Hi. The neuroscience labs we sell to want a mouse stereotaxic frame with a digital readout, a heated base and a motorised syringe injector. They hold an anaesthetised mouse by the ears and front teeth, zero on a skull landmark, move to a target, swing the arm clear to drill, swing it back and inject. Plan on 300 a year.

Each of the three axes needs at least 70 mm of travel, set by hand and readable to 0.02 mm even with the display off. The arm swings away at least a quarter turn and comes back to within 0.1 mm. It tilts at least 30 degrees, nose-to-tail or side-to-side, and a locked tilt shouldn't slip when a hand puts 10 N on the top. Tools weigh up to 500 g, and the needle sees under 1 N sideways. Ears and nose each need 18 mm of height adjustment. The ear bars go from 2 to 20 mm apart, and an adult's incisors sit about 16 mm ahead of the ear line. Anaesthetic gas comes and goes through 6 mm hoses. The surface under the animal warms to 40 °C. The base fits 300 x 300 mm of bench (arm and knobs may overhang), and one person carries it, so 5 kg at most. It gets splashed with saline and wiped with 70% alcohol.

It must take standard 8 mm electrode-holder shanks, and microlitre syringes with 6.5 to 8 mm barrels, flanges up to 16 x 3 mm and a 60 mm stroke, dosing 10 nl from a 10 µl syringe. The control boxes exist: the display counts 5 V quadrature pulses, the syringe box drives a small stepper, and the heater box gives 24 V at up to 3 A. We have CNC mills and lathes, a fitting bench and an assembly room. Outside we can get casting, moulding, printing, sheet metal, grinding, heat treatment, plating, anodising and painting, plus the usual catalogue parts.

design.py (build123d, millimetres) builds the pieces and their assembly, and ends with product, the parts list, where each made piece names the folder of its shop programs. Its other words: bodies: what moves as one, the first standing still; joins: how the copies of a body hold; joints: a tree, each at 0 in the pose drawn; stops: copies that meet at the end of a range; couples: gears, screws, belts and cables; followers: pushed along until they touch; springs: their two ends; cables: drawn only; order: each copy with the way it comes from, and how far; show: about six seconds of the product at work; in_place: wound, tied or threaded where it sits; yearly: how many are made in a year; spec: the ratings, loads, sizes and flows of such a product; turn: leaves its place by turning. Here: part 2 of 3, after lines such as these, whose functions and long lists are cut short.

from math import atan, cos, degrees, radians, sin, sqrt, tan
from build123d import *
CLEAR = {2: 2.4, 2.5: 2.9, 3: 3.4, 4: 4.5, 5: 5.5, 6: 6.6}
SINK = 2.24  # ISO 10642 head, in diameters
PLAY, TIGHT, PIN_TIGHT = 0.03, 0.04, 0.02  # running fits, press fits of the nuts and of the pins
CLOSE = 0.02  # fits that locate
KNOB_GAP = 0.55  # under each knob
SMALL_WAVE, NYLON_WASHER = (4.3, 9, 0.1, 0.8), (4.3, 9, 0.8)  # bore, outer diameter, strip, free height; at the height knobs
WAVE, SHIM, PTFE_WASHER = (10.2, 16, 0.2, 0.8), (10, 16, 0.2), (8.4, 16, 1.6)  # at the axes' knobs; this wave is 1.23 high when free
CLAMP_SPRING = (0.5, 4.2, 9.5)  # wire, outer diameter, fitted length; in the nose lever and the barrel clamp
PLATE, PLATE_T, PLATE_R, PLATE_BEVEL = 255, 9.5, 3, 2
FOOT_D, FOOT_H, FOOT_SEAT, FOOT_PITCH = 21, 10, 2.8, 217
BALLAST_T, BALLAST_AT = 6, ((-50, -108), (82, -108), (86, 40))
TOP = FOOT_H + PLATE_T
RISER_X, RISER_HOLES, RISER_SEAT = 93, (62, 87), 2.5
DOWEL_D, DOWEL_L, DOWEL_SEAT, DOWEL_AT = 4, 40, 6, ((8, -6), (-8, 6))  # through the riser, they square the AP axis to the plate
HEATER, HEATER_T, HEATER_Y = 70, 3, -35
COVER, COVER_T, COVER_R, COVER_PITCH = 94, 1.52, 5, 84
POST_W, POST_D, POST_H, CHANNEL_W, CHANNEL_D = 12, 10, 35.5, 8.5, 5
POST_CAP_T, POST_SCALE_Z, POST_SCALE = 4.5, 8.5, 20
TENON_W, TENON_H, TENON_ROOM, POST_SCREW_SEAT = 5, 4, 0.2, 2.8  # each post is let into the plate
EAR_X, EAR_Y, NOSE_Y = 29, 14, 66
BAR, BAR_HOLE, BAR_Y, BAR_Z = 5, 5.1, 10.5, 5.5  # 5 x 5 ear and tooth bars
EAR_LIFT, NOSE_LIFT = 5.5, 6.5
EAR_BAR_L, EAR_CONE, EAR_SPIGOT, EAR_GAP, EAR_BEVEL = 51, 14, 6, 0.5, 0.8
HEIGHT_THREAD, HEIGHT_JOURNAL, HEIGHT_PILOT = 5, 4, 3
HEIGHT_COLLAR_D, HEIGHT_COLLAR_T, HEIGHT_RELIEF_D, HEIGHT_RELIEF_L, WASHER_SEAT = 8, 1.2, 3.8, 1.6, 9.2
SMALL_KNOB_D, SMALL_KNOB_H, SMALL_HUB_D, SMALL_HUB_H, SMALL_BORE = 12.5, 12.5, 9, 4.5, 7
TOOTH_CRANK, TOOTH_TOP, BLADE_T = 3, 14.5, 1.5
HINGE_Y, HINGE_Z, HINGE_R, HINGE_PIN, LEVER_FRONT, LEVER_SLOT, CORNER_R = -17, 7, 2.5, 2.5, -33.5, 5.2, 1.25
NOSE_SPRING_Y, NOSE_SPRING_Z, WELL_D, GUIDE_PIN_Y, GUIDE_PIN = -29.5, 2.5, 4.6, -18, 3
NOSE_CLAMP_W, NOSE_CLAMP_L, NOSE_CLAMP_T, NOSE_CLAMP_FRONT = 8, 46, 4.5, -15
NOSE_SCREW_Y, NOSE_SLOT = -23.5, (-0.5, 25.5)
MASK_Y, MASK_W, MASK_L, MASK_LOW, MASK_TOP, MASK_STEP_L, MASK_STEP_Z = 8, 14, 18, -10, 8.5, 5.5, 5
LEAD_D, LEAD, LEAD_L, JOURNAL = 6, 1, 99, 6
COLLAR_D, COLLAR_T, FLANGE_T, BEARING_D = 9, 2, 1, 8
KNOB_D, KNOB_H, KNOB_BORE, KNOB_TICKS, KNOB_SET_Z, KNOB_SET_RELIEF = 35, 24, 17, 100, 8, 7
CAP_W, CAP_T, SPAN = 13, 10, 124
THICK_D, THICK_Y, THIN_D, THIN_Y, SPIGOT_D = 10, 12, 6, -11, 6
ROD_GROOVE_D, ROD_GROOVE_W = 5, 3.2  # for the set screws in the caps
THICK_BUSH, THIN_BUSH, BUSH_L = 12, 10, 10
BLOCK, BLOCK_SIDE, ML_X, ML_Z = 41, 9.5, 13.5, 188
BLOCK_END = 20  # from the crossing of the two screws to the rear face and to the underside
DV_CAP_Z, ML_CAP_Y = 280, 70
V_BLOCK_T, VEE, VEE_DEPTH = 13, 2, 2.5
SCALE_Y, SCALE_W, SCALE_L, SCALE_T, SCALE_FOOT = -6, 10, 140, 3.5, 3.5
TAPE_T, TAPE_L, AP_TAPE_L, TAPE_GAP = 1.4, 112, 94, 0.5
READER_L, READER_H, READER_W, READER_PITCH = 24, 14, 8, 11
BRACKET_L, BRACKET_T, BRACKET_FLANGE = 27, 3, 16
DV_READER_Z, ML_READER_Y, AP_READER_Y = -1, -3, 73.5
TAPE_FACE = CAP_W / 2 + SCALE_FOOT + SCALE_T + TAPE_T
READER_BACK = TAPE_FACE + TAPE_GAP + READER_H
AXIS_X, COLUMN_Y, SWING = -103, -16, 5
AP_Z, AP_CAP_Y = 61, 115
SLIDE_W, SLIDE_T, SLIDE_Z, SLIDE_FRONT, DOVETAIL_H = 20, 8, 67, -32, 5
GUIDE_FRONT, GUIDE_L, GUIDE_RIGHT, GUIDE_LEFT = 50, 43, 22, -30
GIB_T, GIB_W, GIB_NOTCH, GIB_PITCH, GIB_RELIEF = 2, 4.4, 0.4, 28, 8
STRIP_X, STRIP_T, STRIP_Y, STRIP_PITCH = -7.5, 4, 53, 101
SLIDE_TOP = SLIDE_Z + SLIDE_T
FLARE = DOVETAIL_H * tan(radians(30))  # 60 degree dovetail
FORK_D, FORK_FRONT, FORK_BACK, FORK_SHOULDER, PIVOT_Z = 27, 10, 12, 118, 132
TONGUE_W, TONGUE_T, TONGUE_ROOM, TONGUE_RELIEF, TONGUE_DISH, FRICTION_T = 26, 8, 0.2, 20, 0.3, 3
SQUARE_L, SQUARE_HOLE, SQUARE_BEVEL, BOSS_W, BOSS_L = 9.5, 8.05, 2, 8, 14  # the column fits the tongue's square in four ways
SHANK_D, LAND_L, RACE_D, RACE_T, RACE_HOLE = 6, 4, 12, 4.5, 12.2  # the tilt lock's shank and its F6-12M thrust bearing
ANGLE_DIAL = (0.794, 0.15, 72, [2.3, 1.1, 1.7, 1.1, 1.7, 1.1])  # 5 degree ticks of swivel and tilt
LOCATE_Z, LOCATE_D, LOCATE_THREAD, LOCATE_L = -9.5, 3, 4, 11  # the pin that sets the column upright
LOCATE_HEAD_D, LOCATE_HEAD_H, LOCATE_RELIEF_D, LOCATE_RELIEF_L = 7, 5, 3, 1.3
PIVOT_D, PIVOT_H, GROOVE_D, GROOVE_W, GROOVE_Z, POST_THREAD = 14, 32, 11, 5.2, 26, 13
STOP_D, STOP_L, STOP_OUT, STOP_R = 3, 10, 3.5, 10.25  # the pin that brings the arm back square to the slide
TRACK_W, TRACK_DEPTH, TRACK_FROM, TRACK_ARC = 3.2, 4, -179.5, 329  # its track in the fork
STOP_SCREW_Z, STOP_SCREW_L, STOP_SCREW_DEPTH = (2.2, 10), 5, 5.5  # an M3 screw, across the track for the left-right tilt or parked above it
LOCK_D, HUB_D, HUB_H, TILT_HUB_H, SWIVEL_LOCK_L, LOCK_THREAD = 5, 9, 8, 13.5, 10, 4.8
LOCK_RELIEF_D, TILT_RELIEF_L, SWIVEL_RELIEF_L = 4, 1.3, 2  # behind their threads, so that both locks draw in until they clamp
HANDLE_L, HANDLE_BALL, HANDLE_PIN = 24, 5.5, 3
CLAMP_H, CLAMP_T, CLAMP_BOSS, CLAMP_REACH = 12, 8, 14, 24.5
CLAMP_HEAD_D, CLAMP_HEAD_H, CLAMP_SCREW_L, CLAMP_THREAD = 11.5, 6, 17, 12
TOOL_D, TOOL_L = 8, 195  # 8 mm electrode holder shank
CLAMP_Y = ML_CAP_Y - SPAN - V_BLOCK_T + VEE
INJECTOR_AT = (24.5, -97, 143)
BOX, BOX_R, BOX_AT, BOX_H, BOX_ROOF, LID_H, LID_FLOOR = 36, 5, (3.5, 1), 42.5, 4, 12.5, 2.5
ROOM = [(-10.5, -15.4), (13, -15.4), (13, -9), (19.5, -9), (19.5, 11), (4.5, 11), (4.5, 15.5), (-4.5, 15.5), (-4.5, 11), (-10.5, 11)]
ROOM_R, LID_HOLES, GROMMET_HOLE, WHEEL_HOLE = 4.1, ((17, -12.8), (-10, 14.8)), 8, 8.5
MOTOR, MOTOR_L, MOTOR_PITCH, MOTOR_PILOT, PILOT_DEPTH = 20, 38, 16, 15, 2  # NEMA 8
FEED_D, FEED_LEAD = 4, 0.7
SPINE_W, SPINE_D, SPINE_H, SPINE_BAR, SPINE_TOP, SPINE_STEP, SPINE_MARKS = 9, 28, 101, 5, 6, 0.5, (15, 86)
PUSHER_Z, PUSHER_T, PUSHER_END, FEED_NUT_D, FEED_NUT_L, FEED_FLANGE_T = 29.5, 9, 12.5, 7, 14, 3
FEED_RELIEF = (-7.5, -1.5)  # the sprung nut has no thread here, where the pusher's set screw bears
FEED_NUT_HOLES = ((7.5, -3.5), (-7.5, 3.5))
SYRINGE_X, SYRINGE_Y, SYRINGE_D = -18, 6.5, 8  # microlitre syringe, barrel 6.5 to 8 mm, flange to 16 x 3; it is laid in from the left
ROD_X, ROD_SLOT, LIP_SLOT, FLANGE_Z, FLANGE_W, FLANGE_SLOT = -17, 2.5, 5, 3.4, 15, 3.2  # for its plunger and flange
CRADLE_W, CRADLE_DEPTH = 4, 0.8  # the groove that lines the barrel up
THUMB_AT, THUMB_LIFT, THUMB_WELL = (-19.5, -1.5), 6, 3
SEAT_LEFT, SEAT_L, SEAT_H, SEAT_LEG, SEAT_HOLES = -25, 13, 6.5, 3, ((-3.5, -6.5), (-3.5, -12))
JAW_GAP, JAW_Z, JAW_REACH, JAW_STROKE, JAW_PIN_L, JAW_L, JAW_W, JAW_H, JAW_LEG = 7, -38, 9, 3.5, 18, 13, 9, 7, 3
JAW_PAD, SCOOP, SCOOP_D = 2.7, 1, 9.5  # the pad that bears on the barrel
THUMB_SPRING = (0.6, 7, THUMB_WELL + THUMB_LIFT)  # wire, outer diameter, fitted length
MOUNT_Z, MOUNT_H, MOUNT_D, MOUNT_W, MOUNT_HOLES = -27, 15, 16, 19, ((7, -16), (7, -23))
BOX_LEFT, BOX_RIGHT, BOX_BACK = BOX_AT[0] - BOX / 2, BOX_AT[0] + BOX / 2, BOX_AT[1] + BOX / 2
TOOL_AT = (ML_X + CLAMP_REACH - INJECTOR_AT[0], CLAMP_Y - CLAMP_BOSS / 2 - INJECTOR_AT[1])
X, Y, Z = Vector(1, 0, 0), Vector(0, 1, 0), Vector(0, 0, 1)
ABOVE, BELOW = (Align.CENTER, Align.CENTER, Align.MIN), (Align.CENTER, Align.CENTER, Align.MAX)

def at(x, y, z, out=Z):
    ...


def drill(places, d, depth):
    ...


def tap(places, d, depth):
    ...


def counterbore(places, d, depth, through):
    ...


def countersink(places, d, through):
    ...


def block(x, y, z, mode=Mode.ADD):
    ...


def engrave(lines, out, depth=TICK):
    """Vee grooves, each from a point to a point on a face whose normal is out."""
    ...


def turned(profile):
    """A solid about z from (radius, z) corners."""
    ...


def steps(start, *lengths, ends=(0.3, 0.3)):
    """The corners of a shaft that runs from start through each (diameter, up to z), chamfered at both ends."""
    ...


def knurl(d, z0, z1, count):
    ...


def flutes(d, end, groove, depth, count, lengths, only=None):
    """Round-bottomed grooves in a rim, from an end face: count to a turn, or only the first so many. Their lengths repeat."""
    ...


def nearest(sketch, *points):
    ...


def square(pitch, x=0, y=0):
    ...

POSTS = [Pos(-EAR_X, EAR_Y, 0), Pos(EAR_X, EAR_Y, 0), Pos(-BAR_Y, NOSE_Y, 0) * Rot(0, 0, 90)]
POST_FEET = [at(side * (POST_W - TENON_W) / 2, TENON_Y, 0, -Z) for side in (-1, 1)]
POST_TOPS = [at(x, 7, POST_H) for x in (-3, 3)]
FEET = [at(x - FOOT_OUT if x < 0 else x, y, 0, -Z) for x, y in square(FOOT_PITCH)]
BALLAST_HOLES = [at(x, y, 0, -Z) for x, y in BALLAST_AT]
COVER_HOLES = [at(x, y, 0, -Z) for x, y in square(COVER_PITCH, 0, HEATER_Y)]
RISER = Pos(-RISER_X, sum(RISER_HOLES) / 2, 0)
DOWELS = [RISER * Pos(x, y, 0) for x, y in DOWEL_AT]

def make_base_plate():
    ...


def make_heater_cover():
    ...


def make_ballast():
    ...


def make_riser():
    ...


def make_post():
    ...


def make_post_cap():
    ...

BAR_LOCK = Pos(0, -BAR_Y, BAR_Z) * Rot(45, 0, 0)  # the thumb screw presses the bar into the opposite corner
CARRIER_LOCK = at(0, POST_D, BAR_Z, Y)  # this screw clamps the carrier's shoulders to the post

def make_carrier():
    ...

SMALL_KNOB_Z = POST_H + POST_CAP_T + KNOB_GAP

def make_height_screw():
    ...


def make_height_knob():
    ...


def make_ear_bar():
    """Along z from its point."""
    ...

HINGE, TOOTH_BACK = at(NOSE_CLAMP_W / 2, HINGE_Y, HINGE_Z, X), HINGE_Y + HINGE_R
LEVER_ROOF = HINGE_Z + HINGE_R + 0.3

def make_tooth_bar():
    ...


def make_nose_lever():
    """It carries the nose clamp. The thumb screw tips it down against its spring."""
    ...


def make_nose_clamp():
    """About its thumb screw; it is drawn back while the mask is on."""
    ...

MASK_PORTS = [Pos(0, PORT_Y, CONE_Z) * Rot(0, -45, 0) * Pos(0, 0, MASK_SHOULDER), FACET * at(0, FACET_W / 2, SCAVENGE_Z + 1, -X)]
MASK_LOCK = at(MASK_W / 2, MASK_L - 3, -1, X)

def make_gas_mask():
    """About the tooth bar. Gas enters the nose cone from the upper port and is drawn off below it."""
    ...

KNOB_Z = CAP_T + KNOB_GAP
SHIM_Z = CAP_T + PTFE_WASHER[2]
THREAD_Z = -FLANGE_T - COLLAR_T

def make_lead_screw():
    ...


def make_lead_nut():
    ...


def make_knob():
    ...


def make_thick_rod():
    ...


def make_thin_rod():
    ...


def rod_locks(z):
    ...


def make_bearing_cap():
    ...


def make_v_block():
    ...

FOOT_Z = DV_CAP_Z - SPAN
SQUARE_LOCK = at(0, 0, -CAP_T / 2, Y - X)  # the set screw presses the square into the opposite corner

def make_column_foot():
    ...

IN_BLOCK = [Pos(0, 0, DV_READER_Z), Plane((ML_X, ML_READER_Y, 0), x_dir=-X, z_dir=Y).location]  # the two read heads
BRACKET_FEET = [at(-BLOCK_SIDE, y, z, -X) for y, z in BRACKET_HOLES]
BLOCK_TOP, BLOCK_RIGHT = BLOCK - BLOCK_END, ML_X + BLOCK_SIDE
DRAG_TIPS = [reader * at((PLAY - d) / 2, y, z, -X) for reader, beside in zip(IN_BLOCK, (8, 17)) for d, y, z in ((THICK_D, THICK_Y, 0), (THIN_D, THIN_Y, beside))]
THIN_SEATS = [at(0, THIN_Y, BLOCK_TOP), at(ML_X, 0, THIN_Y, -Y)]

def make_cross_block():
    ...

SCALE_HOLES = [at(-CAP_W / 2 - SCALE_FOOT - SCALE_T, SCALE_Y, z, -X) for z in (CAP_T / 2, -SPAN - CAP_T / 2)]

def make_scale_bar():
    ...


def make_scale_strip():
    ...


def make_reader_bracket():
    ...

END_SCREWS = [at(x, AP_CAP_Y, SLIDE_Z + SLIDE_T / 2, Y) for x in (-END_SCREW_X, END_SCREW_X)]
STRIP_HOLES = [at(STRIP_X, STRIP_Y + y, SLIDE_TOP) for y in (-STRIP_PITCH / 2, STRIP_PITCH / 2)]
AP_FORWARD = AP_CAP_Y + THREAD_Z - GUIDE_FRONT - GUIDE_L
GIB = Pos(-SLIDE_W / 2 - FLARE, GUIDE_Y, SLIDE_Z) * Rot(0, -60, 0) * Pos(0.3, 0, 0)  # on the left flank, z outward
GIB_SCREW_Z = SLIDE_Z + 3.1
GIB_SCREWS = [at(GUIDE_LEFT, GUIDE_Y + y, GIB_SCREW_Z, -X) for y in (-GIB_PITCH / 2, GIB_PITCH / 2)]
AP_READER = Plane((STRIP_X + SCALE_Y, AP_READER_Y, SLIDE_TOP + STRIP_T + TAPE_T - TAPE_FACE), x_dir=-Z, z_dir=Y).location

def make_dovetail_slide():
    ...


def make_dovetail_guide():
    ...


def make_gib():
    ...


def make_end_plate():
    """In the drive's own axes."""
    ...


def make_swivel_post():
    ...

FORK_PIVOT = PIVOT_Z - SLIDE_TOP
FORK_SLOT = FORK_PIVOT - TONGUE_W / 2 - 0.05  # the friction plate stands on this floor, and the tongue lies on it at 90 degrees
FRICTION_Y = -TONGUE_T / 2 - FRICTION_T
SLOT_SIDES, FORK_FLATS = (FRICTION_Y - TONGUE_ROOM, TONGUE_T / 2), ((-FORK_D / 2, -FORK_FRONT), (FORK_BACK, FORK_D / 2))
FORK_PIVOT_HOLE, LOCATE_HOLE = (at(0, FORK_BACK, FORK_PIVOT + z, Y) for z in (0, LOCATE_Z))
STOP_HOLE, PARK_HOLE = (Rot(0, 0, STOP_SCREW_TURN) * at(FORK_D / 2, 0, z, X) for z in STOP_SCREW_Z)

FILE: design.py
def make_swivel_fork():
    r = FORK_D / 2
    with BuildPart() as fork:
        Cylinder(r, FORK_PIVOT, align=ABOVE)
        with Locations((0, 0, FORK_PIVOT)):
            Sphere(r)
        block((-r, r), SLOT_SIDES, (FORK_SLOT, FORK_PIVOT + r), Mode.SUBTRACT)
        for side in FORK_FLATS:
            block((-r, r), side, (FORK_SHOULDER - SLIDE_TOP, FORK_PIVOT + r), Mode.SUBTRACT)
        drill([at(0, 0, 0, -Z)], PIVOT_D, PIVOT_H + 2)
        drill([at(-r, 0, GROOVE_Z, -X)], LOCK_D, r)
        drill([at(0, -FORK_FRONT, FORK_PIVOT, -Y)], RACE_HOLE, FORK_FRONT)
        drill([at(0, TONGUE_T / 2, FORK_PIVOT, -Y)], SHANK_D, LAND_L)  # shank and locating pin lie in reamed lands, not in their threads
        drill([FORK_PIVOT_HOLE], LOCK_D, FORK_BACK)
        drill([LOCATE_HOLE], LOCATE_D, FORK_D)
        tap([LOCATE_HOLE], 4, LOCATE_THREAD + 1.1)
        drill([STOP_HOLE, PARK_HOLE], 3, STOP_SCREW_DEPTH)
        with BuildSketch():
            SlotArc(Edge.make_circle(STOP_R, start_angle=TRACK_FROM, end_angle=TRACK_FROM + TRACK_ARC), TRACK_W)
        extrude(amount=TRACK_DEPTH, mode=Mode.SUBTRACT)
        flutes(FORK_D, Rot(180, 0, 0), *ANGLE_DIAL)
    return fork.part

TONGUE_TOP = FOOT_Z - CAP_T - PIVOT_Z
TONGUE_FACE, FRICTION_FACE = (Plane((0, y, 0), x_dir=-X, z_dir=-Y).location for y in (-TONGUE_T / 2, FRICTION_Y))
TILT_DIAL, TILT_INDEX = (*ANGLE_DIAL, ANGLE_DIAL[2] // 2 + 1), (*ANGLE_DIAL[:2], 2, [FRICTION_T])


def make_tilt_tongue():  # about the pivot
    with BuildPart() as tongue:
        with BuildSketch(Plane.XZ) as side:
            Rectangle(TONGUE_W, TONGUE_TOP, align=(Align.CENTER, Align.MIN))
            fillet(side.vertices().group_by(Axis.Y)[-1], 6)
            Circle(TONGUE_W / 2)
        extrude(amount=TONGUE_T / 2, both=True)
        with BuildSketch(Plane.XY.offset(TONGUE_TOP)) as section:
            Rectangle(TONGUE_T, TONGUE_T)
            chamfer(section.vertices(), SQUARE_BEVEL)
        extrude(amount=SQUARE_L)
        drill([TONGUE_FACE, at(0, TONGUE_T / 2, 0, Y)], TONGUE_RELIEF, TONGUE_DISH)  # so that both faces grip at their rims
        drill([TONGUE_FACE], SHANK_D, TONGUE_T)
        drill([Pos(0, 0, LOCATE_Z) * TONGUE_FACE], LOCATE_D, TONGUE_T)
        flutes(TONGUE_W, TONGUE_FACE, *TILT_DIAL)
    return tongue.part


def make_friction_plate():  # its square foot keeps it from turning, so a slipping tongue cannot undo the lock
    with BuildPart() as plate:
        with BuildSketch(Plane.XZ.offset(TONGUE_T / 2)):
            Rectangle(TONGUE_W, TONGUE_W / 2, align=(Align.CENTER, Align.MAX))
            Circle(TONGUE_W / 2)
        extrude(amount=FRICTION_T)
        drill([FRICTION_FACE], SHANK_D + 0.2, FRICTION_T)
        flutes(TONGUE_W, FRICTION_FACE, *TILT_INDEX)
    return plate.part


TILT_LOCK_L = FORK_BACK + 0.5 + RACE_T - FRICTION_Y
TILT_RELIEF, SWIVEL_RELIEF = (LOCK_THREAD - TILT_LOCK_L, LOCK_THREAD + TILT_RELIEF_L - TILT_LOCK_L), (-SWIVEL_RELIEF_L, 0)
TILT_SCREW = steps(-TILT_LOCK_L, (LOCK_D - PLAY, TILT_RELIEF[1]), (SHANK_D - CLOSE, 0), (HUB_D - PLAY, TILT_HUB_H), ends=(0.6, 0.5))
SWIVEL_SCREW = steps(-SWIVEL_LOCK_L, (LOCK_D - PLAY, 0), (HUB_D - PLAY, HUB_H), ends=(0.6, 0.5))
HANDLE_R = (HANDLE_PIN + PIN_TIGHT) / 2
HANDLE = [(HANDLE_PIN / 2 - 0.2, -4), (HANDLE_R, -3.4), (HANDLE_R, HUB_D / 2 + 1), (HANDLE_BALL / 2, HANDLE_L - HANDLE_BALL / 2)]


def lock_screw(profile, relief):
    with BuildPart() as screw:
        add(turned(profile))
        with BuildSketch(Plane.XZ), Locations((LOCK_RELIEF_D / 2, relief[0])):
            Rectangle(LOCK_D, relief[1] - relief[0], align=Align.MIN)
        revolve(mode=Mode.SUBTRACT)
        drill([at(HUB_D / 2, 0, profile[-1][1] - HUB_H / 2, X)], HANDLE_PIN, HUB_D)
    return screw.part


def make_tilt_lock_screw():
    return lock_screw(TILT_SCREW, TILT_RELIEF)


def make_swivel_lock_screw():
    return lock_screw(SWIVEL_SCREW, SWIVEL_RELIEF)


def make_lock_handle():
    """Along z from the screw's axis."""
    with BuildPart() as handle:
        add(turned(HANDLE))
        with Locations((0, 0, HANDLE[-1][1])):
            Sphere(HANDLE_BALL / 2, arc_size1=0, align=ABOVE)
    return handle.part


LOCATE_POINT = steps(-LOCATE_L, (LOCATE_D - CLOSE / 2, -LOCATE_THREAD), ends=(0.3, 0))[:-1]
LOCATE_BODY = steps(-LOCATE_THREAD, (4, -LOCATE_RELIEF_L), (LOCATE_RELIEF_D, 0), (LOCATE_HEAD_D, LOCATE_HEAD_H), ends=(0.5, 0.5))[1:]


def make_locating_screw():
    with BuildPart() as screw:
        add(turned(LOCATE_POINT + LOCATE_BODY))
        knurl(LOCATE_HEAD_D, 0, LOCATE_HEAD_H, 14)
    return screw.part


# Tool clamp, about its screw on its back face
CLAMP_END = CLAMP_REACH + 8
CLAMP_SCREW = steps(-CLAMP_SCREW_L, (5, 0), (CLAMP_HEAD_D, CLAMP_HEAD_H), ends=(0.6, 0.5))
TOOL_POST = steps(0, (TOOL_D - PLAY, TOOL_L), ends=(0.5, 0.5))


def make_tool_clamp():
    boss = CLAMP_REACH - CLAMP_BOSS / 2
    with BuildPart() as clamp:
        with BuildSketch() as outline:
            Polygon((-6, 0), (-6, -CLAMP_T), (boss, -CLAMP_T), (boss, -CLAMP_BOSS), (CLAMP_END, -CLAMP_BOSS), (CLAMP_END, 0), align=None)
            fillet(outline.vertices().group_by(Axis.Y)[0], 3.9)
            fillet(nearest(outline, (boss, -CLAMP_T)), 2.05)
        extrude(amount=CLAMP_H / 2, both=True)
        chamfer(clamp.edges().filter_by(Axis.X).group_by(Axis.Y)[-1], VEE)
        drill([at(CLAMP_REACH, -CLAMP_BOSS / 2, CLAMP_H / 2)], TOOL_D, CLAMP_H)
        drill([at(CLAMP_END, -CLAMP_BOSS / 2, 0, X)], 4, CLAMP_END - CLAMP_REACH)
        drill([at(0, 0, 0, Y)], CLEAR[5], CLAMP_T)
    return clamp.part


def make_clamp_screw():
    with BuildPart() as screw:
        add(turned(CLAMP_SCREW))
        knurl(CLAMP_HEAD_D, 0, CLAMP_HEAD_H, 36)
    return screw.part


def make_tool_post():
    return turned(TOOL_POST)


# Injector
SPINE_FEET = [at(0, y, -BOX_ROOF, -Z) for y in ((SPINE_BAR - SPINE_D) / 2, (SPINE_D - SPINE_BAR) / 2)]
MOTOR_HOLES = [at(x, y, 0) for x, y in square(MOTOR_PITCH)]
LID_SCREWS = [at(x, y, -BOX_H - LID_H, -Z) for x, y in LID_HOLES]
SEAT_SCREWS = [at(BOX_LEFT, y, z, -X) for y, z in SEAT_HOLES]
MOUNT_SCREWS = [at(x, BOX_BACK, z, Y) for x, z in MOUNT_HOLES]
JAW_PIN = at(BOX_LEFT, SYRINGE_Y - JAW_REACH, JAW_Z, -X)
GROMMET = at(BOX_RIGHT, BOX_AT[1], -BOX_H, X)
CRADLE = [(BOX_LEFT + CRADLE_DEPTH, SYRINGE_Y, z) for z in (CRADLE_W, -BOX_H - LID_H - CRADLE_W)]
GROMMET_SEAT = [(GROMMET * Pos(k * GROMMET_HOLE / 2, k * GROMMET_HOLE / 2, z)).position for k, z in ((-1, 0), (1, -3))]


def shell(wall_from, height, depth):
    """The housing or its lid: from the seam, up if height is positive."""
    with BuildPart() as half:
        with BuildSketch(Plane.XY.offset(wall_from)), Locations(BOX_AT):
            RectangleRounded(BOX, BOX, BOX_R)
        extrude(amount=height)
        with BuildSketch(Plane.XY.offset(wall_from)) as room:
            Polygon(*ROOM, align=None)
            fillet(nearest(room, *(ROOM[k] for k in (0, 1, 3, 4, 6, 7, 9))), ROOM_R)
        extrude(amount=depth, mode=Mode.SUBTRACT)
        drill([GROMMET], GROMMET_HOLE, 3)
        block((BOX_LEFT, BOX_LEFT + CRADLE_DEPTH), (SYRINGE_Y - CRADLE_W / 2, SYRINGE_Y + CRADLE_W / 2), (-BOX_H - LID_H, 0), Mode.SUBTRACT)
    return half.part


def make_injector_housing():
    with BuildPart() as housing:
        add(shell(-BOX_H, BOX_H, BOX_H - BOX_ROOF))
        drill([at(0, 0, -BOX_ROOF, -Z)], MOTOR_PILOT + 0.1, PILOT_DEPTH)
        drill([at(0, 0, 0)], FEED_D + 1, BOX_ROOF)
        countersink(MOTOR_HOLES, 2, BOX_ROOF)
        countersink(SPINE_FEET, 2.5, BOX_ROOF)
        tap([Pos(0, 0, LID_H) * hole for hole in LID_SCREWS], 3, 8.5)
        drill(SEAT_SCREWS, 2.5, 5)
        drill([JAW_PIN], 2, 5)
        drill(MOUNT_SCREWS, 3, 9)
    return housing.part


def make_injector_lid():
    with BuildPart() as lid:
        add(shell(-BOX_H, -LID_H, LID_FLOOR - LID_H))
        countersink(LID_SCREWS, 3, LID_H)
        drill([at(0, 0, -BOX_H - LID_H, -Z)], WHEEL_HOLE, LID_FLOOR)
    return lid.part


WINDOW = SPINE_D - 2 * SPINE_BAR

def make_spine():
    flare = 3.3
    with BuildPart() as spine:
        with BuildSketch(Plane.YZ) as side:
            Rectangle(SPINE_D, SPINE_H, align=(Align.CENTER, Align.MIN))
            fillet(side.vertices().group_by(Axis.Y)[-1], 5)
            Rectangle(SPINE_D + 5, flare + 0.5, align=(Align.CENTER, Align.MIN))
            with Locations((-SPINE_D / 2 - flare, flare + 0.5), (SPINE_D / 2 + flare, flare + 0.5)):
                Circle(flare, mode=Mode.SUBTRACT)
            RectangleRounded(WINDOW, 2 * (SPINE_H - SPINE_TOP), flare, mode=Mode.SUBTRACT)
        extrude(amount=SPINE_W / 2, both=True)
        for face in ((-SPINE_W / 2, SPINE_STEP - SPINE_W / 2), (SPINE_W / 2 - SPINE_STEP, SPINE_W / 2)):  # the steps mark the working stroke
            block(face, (-SPINE_D, SPINE_D), SPINE_MARKS, Mode.SUBTRACT)
        drill([at(0, 0, SPINE_H)], FEED_D + 0.2, SPINE_TOP)
        tap([Pos(0, 0, BOX_ROOF) * hole for hole in SPINE_FEET], 2.5, 7)
    return spine.part


def make_pusher():
    half, left, neck, front, back, corner = WINDOW / 2 - 0.05, -24.5, -13, -6.5, 11.5, PUSHER_END - 2
    with BuildPart() as pusher:
        with BuildSketch() as outline:
            with BuildLine():
                Polyline((corner, half), (neck, half), (neck, back), (left, back), (left, front), (neck, front), (neck, -half), (corner, -half))
                ThreePointArc((corner, -half), (PUSHER_END, 0), (corner, half))
            make_face()
            fillet(nearest(outline, (left, front), (left, back)), 3)
            fillet(nearest(outline, (neck, front), (neck, half)), 2.05)
            with Locations((left, SYRINGE_Y)):
                SlotCenterToCenter(2 * (ROD_X - left), ROD_SLOT, mode=Mode.SUBTRACT)
        extrude(amount=PUSHER_T)
        drill([at(0, 0, PUSHER_T)], FEED_NUT_D, PUSHER_T)
        drill([at(x, y, PUSHER_T) for x, y in FEED_NUT_HOLES], 2, PUSHER_T)
        drill([at(*THUMB_AT, PUSHER_T)], THUMB_SPRING[1] + 0.4, THUMB_WELL)
        drill([at(*THUMB_AT, PUSHER_T)], 4, PUSHER_T)
        drill([at(PUSHER_END, 0, PUSHER_T / 2, X)], 5, 2)
        drill([at(PUSHER_END, 0, PUSHER_T / 2, X)], 3, PUSHER_END)  # its screw takes the play out between nut and pusher
    return pusher.part

def make_flange_seat():
    """The syringe's flange lies between its floor and its lip."""
    with BuildPart() as seat:
        with BuildSketch() as outline:
            with Locations((SEAT_LEFT, -7)):
                Rectangle(SEAT_L, 24.5, align=Align.MIN)
            fillet(outline.vertices().group_by(Axis.X)[0], 1.5)
            with Locations((SEAT_LEFT, SYRINGE_Y)):
                SlotCenterToCenter(2 * (ROD_X - SEAT_LEFT), LIP_SLOT, mode=Mode.SUBTRACT)
        extrude(amount=SEAT_H)
        with BuildSketch(), Locations((SEAT_LEFT, SYRINGE_Y)):
            SlotCenterToCenter(2 * (SYRINGE_X - SEAT_LEFT), SYRINGE_D + 0.4)
        extrude(amount=FLANGE_Z, mode=Mode.SUBTRACT)
        with BuildSketch(Plane.YZ), Locations((SYRINGE_Y, FLANGE_Z)):
            SlotCenterToCenter(FLANGE_W, FLANGE_SLOT)
        extrude(amount=SEAT_LEFT, mode=Mode.SUBTRACT)
        block((BOX_LEFT - SEAT_LEG, BOX_LEFT), (-7, 0), (-15, 0))
        drill([hole * Pos(0, 0, SEAT_LEG) for hole in SEAT_SCREWS], CLEAR[2.5], SEAT_LEG)
    return seat.part


JAW_FACE, JAW_BORES, GRIP_DEPTH = BOX_LEFT - JAW_GAP, (3.1, 4.4, 5.1), 0.3
JAW_SIDES, JAW_PAD_Z = [JAW_PIN.position.Y + side * JAW_W / 2 for side in (-1, 1)], [JAW_Z - JAW_REACH + side * JAW_H / 2 for side in (-1, 1)]
JAW_FLOOR = JAW_PIN_L - CLAMP_SPRING[2]
JAW_GRIPS = [[(JAW_FACE - x, JAW_SIDES[0], JAW_Z + side * JAW_H / 2) for side in (-1, 1)] for x in (5.5, 8, 10.5)]


def make_barrel_clamp():
    """Parked arm down. Pulled out and given a quarter turn, it springs onto the barrel."""
    length = JAW_GAP + JAW_L
    with BuildPart() as jaw:
        block((JAW_FACE - JAW_L, JAW_FACE), JAW_SIDES, (JAW_Z - JAW_H / 2, JAW_Z + JAW_H / 2))
        block((JAW_FACE - JAW_LEG, JAW_FACE), JAW_SIDES, (JAW_PAD_Z[0], JAW_Z))
        block((JAW_FACE, JAW_FACE + JAW_PAD), JAW_SIDES, JAW_PAD_Z)
        drill([at(JAW_FACE + JAW_PAD - SCOOP + SCOOP_D / 2, JAW_SIDES[1], JAW_Z - JAW_REACH, Y)], SCOOP_D, JAW_W)
        with Locations(JAW_PIN):  # guide and closed stop
            Cylinder(2.5, JAW_GAP, align=ABOVE)
        for d, floor in zip(JAW_BORES, (0, JAW_FLOOR, JAW_PIN_L - JAW_STROKE)):  # for pin, spring and head
            drill([JAW_PIN * Pos(0, 0, length)], d, length - floor)
        engrave(JAW_GRIPS, -Y, GRIP_DEPTH)
    return jaw.part


MOUNT_LOCK = at(TOOL_AT[0], BOX_BACK + MOUNT_D, MOUNT_Z + MOUNT_H / 2, Y)


def make_post_mount():
    with BuildPart() as mount:
        block((BOX_RIGHT - MOUNT_W, BOX_RIGHT), (BOX_BACK, BOX_BACK + MOUNT_D), (MOUNT_Z, MOUNT_Z + MOUNT_H))
        drill([at(*TOOL_AT, MOUNT_Z + MOUNT_H)], TOOL_D, MOUNT_H)
        counterbore([hole * Pos(0, 0, MOUNT_D) for hole in MOUNT_SCREWS], 3, 6, MOUNT_D)
        drill([MOUNT_LOCK], 4, 10)
    return mount.part


def coil(wire, outer, length):
    return make_ring(outer - 2 * wire, outer, length)


def make_thumb_spring():
    return coil(*THUMB_SPRING)


def make_clamp_spring():
    return coil(*CLAMP_SPRING)


# Bought parts
def make_screw(name):
    """A standard screw, such as ISO4762 M3x12."""
    kind, size = name.split(" M")
    d, length = map(float, size.split("x"))
    r, tip = d / 2, 0.12 * d
    head = {"ISO4762": {2: 3.8, 2.5: 4.5, 3: 5.5, 6: 10}.get(d), "ISO7380": 1.9 * d, "ISO7045": 2 * d}.get(kind)
    top = {"ISO4762": d, "ISO7380": 0.55 * d, "ISO7045": 0.78 * d}.get(kind, 0)
    shank = [(r - tip, -length), (r, tip - length)]
    with BuildPart() as screw:
        if kind == "ISO10642":
            add(turned([*shank, (r, r - SINK * r), (SINK * r, 0)]))
        elif kind == "ISO4026":
            add(turned([*shank, (r, 0)]))
        else:
            add(turned([*shank, (r, 0), (head / 2, 0), (head / 2, top)]))
            fillet(screw.edges().group_by(Axis.Z)[-1], top * (0.1 if kind == "ISO4762" else 0.7))
        with BuildSketch(Plane.XY.offset(top)):
            if kind == "ISO7045":
                Rectangle(d, d / 5)
                Rectangle(d / 5, d)
            else:
                RegularPolygon(d * {"ISO4762": 0.4, "ISO4026": 0.25}.get(kind, 0.3), 6, major_radius=False)
        extrude(amount=-0.45 * d, mode=Mode.SUBTRACT)
    return screw.part


def make_nut(d, flats, high):
    with BuildPart() as nut:
        with BuildSketch():
            RegularPolygon(flats / 2, 6, major_radius=False)
        extrude(amount=high)
        Hole(d / 2)
    return nut.part


def make_ring(bore, outer, length):
    with BuildPart() as ring:
        Cylinder(outer / 2, length, align=ABOVE)
        Hole(bore / 2)
    return ring.part


def make_wave_washer(bore, outer, strip, high):
    wave, turns = (high - strip) / 2, [radians(10 * k) for k in range(36)]
    rims = [Edge.make_spline([(d / 2 * cos(a), d / 2 * sin(a), wave + wave * cos(3 * a)) for a in turns], periodic=True) for d in (bore, outer)]
    with BuildPart() as washer:
        extrude(Face.make_surface_from_curves(*rims), amount=strip, dir=Z)
    return washer.part


def make_thumb_screw(d, length, head, high):
    with BuildPart() as screw:
        add(turned([(d / 2 - 0.3, -length), (d / 2, 0.3 - length), (d / 2, 0), (head / 2, 0), (head / 2, high - 0.5), (head / 2 - 0.5, high)]))
        knurl(head, 0, high, round(2 * head))
    return screw.part


def make_nose_screw():
    with BuildPart() as screw:
        add(Pos(0, 0, 3) * make_thumb_screw(3, 23, 7, 3.5))
        Cylinder(2.5, 3, align=ABOVE)
    return screw.part


def make_drag_screw():
    with BuildPart() as screw:
        add(Pos(0, 0, 4) * make_screw("ISO4026 M4x3"))
        Cylinder(1, 1.9, align=ABOVE, mode=Mode.SUBTRACT)
    return screw.part


def make_drag_tip():
    return turned([(0.85, 0), (1, 0.15), (1, 1.9)])


def make_dowel(d, length):
    return turned(steps(0, (d, length), ends=(d / 10, d / 10)))


def make_flanged_bush():
    with BuildPart() as bush:
        add(turned([(6, -FLANGE_T), (6, 0), (BEARING_D / 2, 0), (BEARING_D / 2, CAP_T - FLANGE_T)]))
        Hole(JOURNAL / 2)
    return bush.part


def make_foot():
    with BuildPart() as foot:
        Cone(FOOT_D / 2, FOOT_D / 2 - 1.5, FOOT_H, align=ABOVE)
        fillet(foot.edges().group_by(Axis.Z)[-1], 2)
        drill([at(0, 0, FOOT_H)], 9, FOOT_H - FOOT_SEAT)
        Hole(2.15)
    return foot.part


def make_hole_plug():
    r = CLEAR[6] / 2
    with BuildPart() as plug:
        add(turned([(r - 0.5, -6), (r + 0.3, -RISER_SEAT - 0.4), (r - 0.05, -RISER_SEAT), (r - 0.05, 0), (5.5, 0), (5.5, 1.6)]))
        fillet(plug.edges().group_by(Axis.Z)[-1], 1.2)
        drill([at(0, 0, 0)], 2 * r - 2, 6)
        with Locations((0, 0, -0.8)), PolarLocations(r, 4):
            Box(r, 1.2, 6, align=BELOW, mode=Mode.SUBTRACT)
    return plug.part


def make_heater():
    with BuildPart() as pad:
        with BuildSketch():
            RectangleRounded(HEATER, HEATER, 4)
        extrude(amount=HEATER_T)
    return pad.part


def make_ear_cuff():
    with BuildPart() as cuff:
        add(turned([(4.2, 0), (4.2, 2), (3.6, 2.5), (3.6, 6), (4.6, 6.5), (4.6, 7.5), (0.6, 10)]))
        drill([at(0, 0, 0, -Z)], 3.5, EAR_SPIGOT)
    return cuff.part


def make_nipple():
    with BuildPart() as nipple:
        add(turned([(2, -3.5), (2, 0), (2.6, 0), (2.6, 9.5), (3.6, 9.5), (2.6, 14)]))
        Hole(1.2)
    return nipple.part


def make_tape(length):
    return Box(TAPE_T, SCALE_W, length)


def make_reader():
    """Its back is x = 0, its sensing face looks toward +x and its cable leaves toward -z."""
    with BuildPart() as reader:
        block((0, READER_H), (-READER_W / 2, READER_W / 2), (-READER_L / 2, READER_L / 2))
        chamfer(reader.edges().filter_by(Axis.X), 0.5)
        drill([at(0, 0, z, -X) for z in (-READER_PITCH / 2, READER_PITCH / 2)], 2, 4.5)
    return reader.part


def make_motor():
    with BuildPart() as motor:
        Box(MOTOR, MOTOR, MOTOR_L, align=BELOW)
        chamfer(motor.edges().filter_by(Axis.Z), 2)
        Cylinder(MOTOR_PILOT / 2, 1.5, align=ABOVE)
        drill(MOTOR_HOLES, 2, 2.5)
        Hole(FEED_D / 2 + 0.05)
    return motor.part


def make_motor_screw():
    """The rotor, with its feed screw and a hand wheel on the rear shaft."""
    r, wheel = FEED_D / 2, BOX_ROOF - BOX_H - LID_H
    return turned([(3, wheel - 6), (3.75, wheel - 5), (3.75, wheel + 2), (r, wheel + 2), (r, BOX_ROOF + SPINE_H - 1.5)])


def make_feed_nut():
    with BuildPart() as nut:
        with BuildSketch():
            RectangleRounded(20, 11.4, 2)
        extrude(amount=FEED_FLANGE_T)
        Cylinder((FEED_NUT_D - PLAY) / 2, FEED_NUT_L, align=BELOW)
        Hole(FEED_D / 2)
        drill([at(0, 0, FEED_RELIEF[1])], FEED_D + 0.6, FEED_RELIEF[1] - FEED_RELIEF[0])
        drill([at(x, y, FEED_FLANGE_T) for x, y in FEED_NUT_HOLES], 2.2, FEED_FLANGE_T)
    return nut.part


def make_jaw_pin():
    return turned([(1, -3.5), (1, 0), (1.5, 0), (1.5, JAW_PIN_L), (2.5, JAW_PIN_L), (2.5, JAW_PIN_L + 2)])


def make_grommet():
    r = GROMMET_HOLE / 2
    with BuildPart() as grommet:
        add(turned([(5.5, -3.8), (5.5, -2), (r, -2), (r, 0), (5.75, 0), (5.75, 1.8)]))
        fillet(grommet.edges().group_by(Axis.Z)[-1], 1.2)
        Hole(2)  # it grips the 4.8 mm cable
    return grommet.part


def make_din_plug():
    """From the cable's end along z."""
    with BuildPart() as plug:
        add(turned([(2.6, 0), (4, 10), (5.6, 10), (5.6, 34)]))
        with Locations((0, 0, 11)):
            Box(13.5, 10, 17, align=ABOVE)
        with Locations(*[(0, 0, z) for z in (2, 4, 6, 8)]):
            Cylinder(4.2, 0.8)
    return plug.part


def make_din_shell():
    return make_ring(8, 9, 6)


def make_heater_plug():
    return turned([(2, 0), (3, 8), (4.5, 9), (4.5, 22)])


def make_heater_ring():
    with BuildPart() as ring:
        add(turned([(5, 0), (5, 8), (4, 8), (4, 14)]))
        knurl(10, 0, 8, 20)
        drill([at(0, 0, 14)], 6, 6)
    return ring.part


def make_adapter():
    with BuildPart() as adapter:
        add(turned([(2.6, 0), (5, 1), (5, 7), (6, 7), (6, 17), (5.3, 19), (5.3, 30)]))
    return adapter.part


def make_push_pull_plug():
    with BuildPart() as plug:
        add(turned([(4, 0), (4, 3), (4.6, 3), (4.6, 15), (3.5, 20), (3.5, 25)]))
        knurl(9.2, 3, 15, 16)
        drill([at(0, 0, 25)], 5.5, 4)
    return plug.part


def make_cable_tie():
    with BuildPart() as tie:
        add(make_ring(14, 16.4, 3.6))
        block((7.2, 12.5), (-3, 3), (-1, 4.6))
        block((9, 10.2), (3, 9), (0, 3.6))
    return tie.part


# Places
BASE = Pos(0, 0, FOOT_H)
RAIL = Pos(AXIS_X, 0, 0)
ARM = Pos(AXIS_X, COLUMN_Y, 0) * Rot(0, 0, SWING)
CROSS = ARM * Pos(0, 0, ML_Z)
AP = Plane((AXIS_X, AP_CAP_Y, AP_Z), x_dir=-X, z_dir=Y).location
DV = ARM * Pos(0, 0, DV_CAP_Z)
ML = ARM * Plane((ML_X, ML_CAP_Y, ML_Z), x_dir=-X, z_dir=Y).location
DRIVES, ARMS = (AP, DV, ML), (DV, ML)
DV_UP, ML_OUT = DV_CAP_Z + THREAD_Z - ML_Z - BLOCK_TOP, ML_CAP_Y + THREAD_Z - BLOCK_END
FACES = [drive * Pos(0, 0, THREAD_Z - free) for drive, free in zip(DRIVES, (AP_FORWARD, DV_UP, ML_OUT))]  # where each screw enters its nut
ARM_ENDS = [DV * Pos(0, 0, CAP_T), DV * Pos(0, 0, -SPAN), ML * Rot(0, 180, 0), ML * Pos(0, 0, -SPAN)]
READERS = [RAIL * AP_READER, *(CROSS * reader for reader in IN_BLOCK)]
HEADS = [reader * Pos(-READER_BACK, SCALE_Y, 0) * Rot(turn, 0, 0) for reader, turn in zip(READERS, (180, 0, 180))]
FORK = ARM * Pos(0, 0, SLIDE_TOP)
TONGUE = ARM * Pos(0, 0, PIVOT_Z)
SWIVEL_LOCK = FORK * Pos(-GROOVE_D / 2 - SWIVEL_LOCK_L, 0, GROOVE_Z) * Rot(0, -90, 0) * Rot(0, 0, -135)
TILT_LOCK = TONGUE * Pos(0, FRICTION_Y - RACE_T, 0) * Rot(90, 0, 0) * Rot(0, 0, 172)
LOCATOR = FORK * LOCATE_HOLE
CLAMP = ARM * Pos(ML_X, CLAMP_Y, ML_Z)
INJECTOR = ARM * Pos(*INJECTOR_AT)
PUSHER = INJECTOR * Pos(0, 0, PUSHER_Z)
STANDS = [Pos(0, 0, TOP) * post for post in POSTS]
CARRIERS = [stand * Pos(0, 0, lift) for stand, lift in zip(STANDS, (EAR_LIFT, EAR_LIFT, NOSE_LIFT))]
SMALL_KNOBS = [stand * Pos(0, 0, SMALL_KNOB_Z) * Rot(0, 0, turn) for stand, turn in zip(STANDS, (-30, 30, 30))]
EAR_BARS = [Plane((side * EAR_GAP, EAR_Y - BAR_Y, TOP + EAR_LIFT + BAR_Z), x_dir=Z, z_dir=X * side).location for side in (-1, 1)]
BAR_LOCKS = [carrier * BAR_LOCK * Pos(0, 0, (BAR - EAR_BEVEL) / sqrt(2) + 6) for carrier in CARRIERS]
TOOTH = Pos(0, NOSE_Y, TOP + NOSE_LIFT + BAR_Z)
MASK = TOOTH * Pos(0, MASK_Y - NOSE_Y, TOOTH_CRANK)
NOSE_CLAMP = TOOTH * Pos(0, NOSE_SCREW_Y, TOOTH_TOP)
CLAMP_SPRINGS = [INJECTOR * JAW_PIN * Pos(0, 0, JAW_FLOOR), TOOTH * Pos(0, NOSE_SPRING_Y, NOSE_SPRING_Z)]
GIB_TIP = -SLIDE_W / 2 - FLARE - (GIB_T - GIB_NOTCH - (GIB_SCREW_Z - 1.15 - SLIDE_Z) / 2) / cos(radians(30))

# Cables, coiled and tied: the points that they pass
DV_COIL = [(-126, -34, 148), (-123, -48, 128), (-118, -56, 113), (-104, -62, 87), (-102, -64, 65), (-120, -64, 54), (-144, -62, 70), (-163, -58, 102), (-156, -54, 124),
           (-138, -52, 127), (-120, -59, 116), (-104, -68, 89), (-104, -69, 69), (-121, -69, 61), (-142, -66, 74), (-157, -62, 105), (-150, -59, 129), (-134, -56, 132),
           (-116, -56, 118), (-99, -72, 93), (-97, -74, 73), (-114, -74, 62), (-132, -70, 63)]
ML_COIL = [(-71, 12, 173), (-74, 10, 155), (-72, -14, 139), (-74, -19, 116), (-73, -20, 98), (-70, -10, 66), (-48, -22, 53), (-30, -29, 74), (-29, -13, 108), (-36, -20, 138), (-55, -13, 151),
           (-73, -9, 140), (-78, -13, 106), (-75, -8, 66), (-53, -11, 50), (-31, -14, 65), (-25, 0, 100), (-29, -16, 140), (-44, -19, 153), (-62, -16, 149), (-73, -9, 129)]
AP_COIL = [(-107, 102, 97), (-95, 103, 112), (-83, 87, 118), (-79, 58, 114), (-74, 33, 133), (-56, 17, 130), (-49, 12, 107), (-54, 18, 74), (-67, 1, 51),
           (-84, 5, 40), (-95, 21, 47), (-88, 36, 68), (-90, 51, 96), (-87, 55, 120), (-71, 45, 130), (-54, 30, 117), (-50, 21, 75), (-60, 26, 36)]
HEATER_LEAD = [(0, 116, 11.5), (0, 130, 11.5), (-6, 142, 13), (-15, 148, 19), (-44, 153, 48), (-57, 128, 65), (-66, 103, 69), (-71, 75, 61), (-76, 63, 53),
               (-85, 42, 36), (-87, 20, 42), (-78, 13, 62), (-66, 30, 90), (-69, 50, 99), (-74, 67, 88), (-74, 68, 68), (-63, 52, 48), (-67, 45, 32)]

WHITE_LOOPS = [(-82, -72, 50, 41, 22.5, 0), (-74, -66, 41, 29, 26, 3), (-76, -66, 43, 24, 30, 10), (-79, -62, 44, 22, 33, 14)]  # centre, half axes, height, rise to the left
WHITE_COIL = [(-38, -100, 92), (-32, -85, 68), (-31, -70, 42)] + [
    (x + a * cos(t), y + b * sin(t), z + rise * (1 - cos(t)) / 2) for x, y, a, b, z, rise in WHITE_LOOPS for t in map(radians, range(20, 380, 60))] + [(-35, -52, 32), (-42, -28, 34), (-58, -20, 35)]
DIN_PLUGS = [at(-76, 28, 26.5, -X), at(-147, -68, 74, Vector(-1, 0, 1.15)), at(-77, 2, 122, Vector(-0.15, 1, -0.2))]
HEATER_PLUG = at(-82, 43, 24.5, -X)
ADAPTER = at(-74, -19, 36, Vector(-1, 0, 0.06))
TIES = [at(-52, 20, 71, Vector(0.2, 0, 1)), at(-141, -65, 70, Vector(-1, 0, 0.9)), at(-118, -62, 114, Vector(-0.7, 0, 1)), at(-72, -11, 139, Vector(0.5, 0, 1)), at(-35, -55, 28, Y) * Rot(0, 0, 90)]

# The knob, swivel post, backlash and shoulder screws, and the set screws that the user doesn't slacken, go in with thread lock
SCREWS = {
    "Foot screw": "ISO7045 M4x8", "Cover screw": "ISO7380 M3x6", "Riser screw": "ISO4762 M6x40", "Post screw": "ISO4762 M2.5x8",
    "Post cap screw": "ISO4762 M2x6", "Hub set screw": "ISO4026 M2.5x2.5", "Rod set screw": "ISO4026 M3x4", "Knob set screw": "ISO4026 M3x6",
    "Knob screw": "ISO7045 M4x12", "Scale screw": "ISO7380 M2.5x12", "Strip screw": "ISO7380 M2.5x10", "Bracket screw": "ISO7045 M2x6",
    "Reader screw": "ISO10642 M2x6", "End plate screw": "ISO4762 M3x12", "Gib screw": "ISO4026 M3x20", "Swivel post screw": "ISO4762 M6x16",
    "Post set screw": "ISO4026 M4x4", "Spine screw": "ISO10642 M2.5x10", "Motor screw": "ISO10642 M2x6", "Lid screw": "ISO10642 M3x20",
    "Mount screw": "ISO4762 M3x16", "Seat screw": "ISO7380 M2.5x6", "Feed nut screw": "ISO7045 M2x12", "Backlash screw": "ISO4026 M3x8",
    "Column set screw": "ISO4026 M4x10", "Ballast screw": "ISO10642 M4x12", "Swivel stop screw": "ISO4026 M3x5"}


def copies(piece, places):
    return [place * piece for place in places]


def screws(name, places, lift=0):
    return copies(make_screw(SCREWS[name]), [place * Pos(0, 0, lift) for place in places])


if __name__ == "__main__":
    assembly = Compound(children=[
        BASE * make_base_plate(),  # Base plate-1
        *copies(make_foot(), [BASE * foot for foot in FEET]),  # Foot
        *screws("Foot screw", [BASE * foot for foot in FEET], FOOT_SEAT),  # Foot screw

        *copies(make_hole_plug(), [Pos(RISER_X, y, TOP) for y in RISER_HOLES]),  # Hole plug
        BASE * Pos(0, HEATER_Y, 0) * make_heater(),  # Heater pad-1
        BASE * Pos(0, 0, -COVER_T) * make_heater_cover(),  # Heater cover-1
        *screws("Cover screw", [BASE * hole for hole in COVER_HOLES], COVER_T),  # Cover screw
        BASE * Pos(0, 0, -BALLAST_T) * make_ballast(),  # Ballast-1
        *screws("Ballast screw", [BASE * hole for hole in BALLAST_HOLES], BALLAST_T),  # Ballast screw

        *copies(make_post(), STANDS),  # Post
        *screws("Post screw", [stand * hole for stand in STANDS for hole in POST_FEET], PLATE_T - POST_SCREW_SEAT),  # Post screw
        *copies(make_post_cap(), [stand * Pos(0, 0, POST_H) for stand in STANDS]),  # Post cap
        *screws("Post cap screw", [stand * hole for stand in STANDS for hole in POST_TOPS], POST_CAP_T - 2.2),  # Post cap screw
        *copies(make_carrier(), CARRIERS),  # Carrier
        *copies(make_thumb_screw(3, 5, 9, 3), [carrier * CARRIER_LOCK for carrier in CARRIERS]),  # Carrier lock screw
        *copies(make_height_screw(), STANDS),  # Height screw
        *copies(make_ring(*NYLON_WASHER), [stand * Pos(0, 0, POST_H + z) for z in (HEIGHT_COLLAR_T, POST_CAP_T - NYLON_WASHER[2]) for stand in STANDS]),  # Nylon washer
        *copies(make_wave_washer(*SMALL_WAVE), [stand * Pos(0, 0, SMALL_KNOB_Z - (KNOB_GAP + SMALL_WAVE[3]) / 2) for stand in STANDS]),  # Small wave washer
        *copies(make_height_knob(), SMALL_KNOBS),  # Height knob
        *screws("Hub set screw", [knob * at((HEIGHT_JOURNAL - PLAY) / 2, 0, SMALL_HUB_H / 2, X) for knob in SMALL_KNOBS], 2.5),  # Hub set screw
        *copies(make_ear_bar(), EAR_BARS),  # Ear bar
        *copies(make_ear_cuff(), [bar * Pos(0, 0, EAR_BAR_L) for bar in EAR_BARS]),  # Ear cuff
        *copies(make_thumb_screw(3, 6, 8, 5), BAR_LOCKS[:2]),  # Ear thumb screw
        TOOTH * make_tooth_bar(),  # Tooth bar-1
        TOOTH * make_nose_lever(),  # Nose lever-1
        TOOTH * HINGE * Pos(0, 0, -NOSE_CLAMP_W) * make_dowel(HINGE_PIN, NOSE_CLAMP_W),  # Hinge pin-1
        TOOTH * Pos(0, GUIDE_PIN_Y, LEVER_ROOF) * make_dowel(GUIDE_PIN, 8),  # Guide pin-1
        NOSE_CLAMP * make_nose_clamp(),  # Nose clamp-1
        MASK * make_gas_mask(),  # Gas mask-1
        *copies(make_nipple(), [MASK * port for port in MASK_PORTS]),  # Hose nipple
        BAR_LOCKS[2] * make_thumb_screw(3, 6, 8, 5),  # Tooth thumb screw-1
        NOSE_CLAMP * Pos(0, 0, NOSE_CLAMP_T) * make_nose_screw(),  # Nose thumb screw-1
        MASK * MASK_LOCK * Pos(0, 0, 10 + (BAR - MASK_W) / 2) * make_thumb_screw(3, 10, 7, 5),  # Mask thumb screw-1

        RISER * Pos(0, 0, TOP) * make_riser(),  # Riser-1
        *copies(make_dowel(DOWEL_D, DOWEL_L), [dowel * Pos(0, 0, TOP - DOWEL_SEAT) for dowel in DOWELS]),  # Riser dowel
        *screws("Riser screw", [at(-RISER_X, y, TOP, -Z) for y in RISER_HOLES], RISER_SEAT),  # Riser screw
        RAIL * make_dovetail_guide(),  # Dovetail guide-1
        RAIL * make_dovetail_slide(),  # Dovetail slide-1
        RAIL * GIB * make_gib(),  # Gib-1
        *screws("Gib screw", [RAIL * hole for hole in GIB_SCREWS], GUIDE_LEFT - GIB_TIP + 20),  # Gib screw
        *copies(make_nut(3, 5.5, 2.4), [RAIL * hole for hole in GIB_SCREWS]),  # Gib lock nut
        AP * make_end_plate(),  # End plate-1
        *screws("End plate screw", [RAIL * hole for hole in END_SCREWS], CAP_T - 3.5),  # End plate screw
        RAIL * Pos(STRIP_X, STRIP_Y, SLIDE_TOP) * make_scale_strip(),  # Scale strip-1
        *screws("Strip screw", [RAIL * hole for hole in STRIP_HOLES], STRIP_T),  # Strip screw

        *copies(make_lead_screw(), DRIVES),  # Lead screw
        *copies(make_lead_nut(), FACES),  # Lead nut
        *copies(make_flanged_bush(), DRIVES),  # Thrust bush
        *copies(make_ring(*PTFE_WASHER), [drive * Pos(0, 0, CAP_T) for drive in DRIVES]),  # Thrust washer
        *copies(make_ring(*SHIM), [drive * Pos(0, 0, SHIM_Z) for drive in DRIVES]),  # Shim ring
        *copies(make_wave_washer(*WAVE), [drive * Pos(0, 0, SHIM_Z + SHIM[2]) for drive in DRIVES]),  # Wave washer
        *copies(make_knob(), [drive * Pos(0, 0, KNOB_Z) for drive in DRIVES]),  # Knob
        *screws("Knob screw", DRIVES, KNOB_Z + KNOB_H),  # Knob screw
        *screws("Knob set screw", [drive * at(0, (JOURNAL - PLAY) / 2, KNOB_Z + KNOB_SET_Z, Y) for drive in DRIVES], 6),  # Knob set screw

        FORK * make_swivel_post(),  # Swivel post-1
        *screws("Swivel post screw", [FORK * at(0, 0, 0, -Z)], SLIDE_T),  # Swivel post screw
        RAIL * Pos(0, COLUMN_Y - STOP_R, SLIDE_TOP + STOP_OUT - STOP_L) * make_dowel(STOP_D, STOP_L),  # Stop pin-1
        FORK * make_swivel_fork(),  # Swivel fork-1
        *screws("Swivel stop screw", [FORK * PARK_HOLE], STOP_SCREW_L - STOP_SCREW_DEPTH),  # Swivel stop screw
        SWIVEL_LOCK * make_swivel_lock_screw(),  # Swivel lock screw-1
        TONGUE * make_tilt_tongue(),  # Tilt tongue-1
        TONGUE * make_friction_plate(),  # Friction plate-1
        TILT_LOCK * Pos(0, 0, -RACE_T) * make_ring(SHANK_D + 0.2, RACE_D, RACE_T / 2),  # Bearing seat race-1
        TILT_LOCK * Pos(0, 0, -RACE_T / 2) * make_ring(SHANK_D, RACE_D - 0.2, RACE_T / 2),  # Bearing shaft race-1
        TILT_LOCK * make_tilt_lock_screw(),  # Tilt lock screw-1
        *copies(make_lock_handle(), [lock * at(0, 0, hub - HUB_H / 2, X) for lock, hub in ((SWIVEL_LOCK, HUB_H), (TILT_LOCK, TILT_HUB_H))]),  # Lock handle
        LOCATOR * make_locating_screw(),  # Locating screw-1

        ARM_ENDS[1] * make_column_foot(),  # Column foot-1
        *screws("Column set screw", [ARM_ENDS[1] * SQUARE_LOCK], (TONGUE_T - SQUARE_BEVEL) / sqrt(2) + 10),  # Column set screw
        *copies(make_bearing_cap(), ARM_ENDS[::2]),  # Bearing cap
        ARM_ENDS[3] * make_v_block(),  # V block-1
        *screws("Rod set screw", [end * hole for end in ARM_ENDS for hole in rod_locks(-CAP_T / 2)], (ROD_GROOVE_D - CAP_W) / 2 + 4),  # Rod set screw
        *copies(make_thick_rod(), [arm * Pos(0, THICK_Y, 0) for arm in ARMS]),  # Thick rod
        *copies(make_thin_rod(), [arm * Pos(0, THIN_Y, 0) for arm in ARMS]),  # Thin rod
        CROSS * make_cross_block(),  # Cross block-1
        *copies(make_ring(THICK_D, THICK_BUSH, BUSH_L), [face * Pos(0, THICK_Y, -z) for face in FACES[1:] for z in (BUSH_L, BLOCK)]),  # Thick bush
        *copies(make_ring(THIN_D, THIN_BUSH, BUSH_L), [CROSS * seat * Pos(0, 0, -BUSH_L) for seat in THIN_SEATS]),  # Thin bush
        *copies(make_drag_screw(), [CROSS * tip for tip in DRAG_TIPS]),  # Drag screw
        *copies(make_drag_tip(), [CROSS * tip for tip in DRAG_TIPS]),  # Drag tip

        *copies(make_scale_bar(), ARMS),  # Scale bar
        *screws("Scale screw", [arm * hole for arm in ARMS for hole in SCALE_HOLES]),  # Scale screw
        READERS[0] * Pos(TAPE_T / 2 - TAPE_FACE, SCALE_Y, STRIP_Y - AP_READER_Y) * make_tape(AP_TAPE_L),  # AP tape-1
        *copies(make_tape(TAPE_L), [arm * Pos(TAPE_T / 2 - TAPE_FACE, SCALE_Y, -SPAN / 2) for arm in ARMS]),  # Magnetic tape
        *copies(make_reader_bracket(), READERS),  # Reader bracket
        *screws("Bracket screw", [reader * hole for reader in READERS for hole in BRACKET_FEET], BRACKET_T),  # Bracket screw
        *copies(make_reader(), HEADS),  # Read head
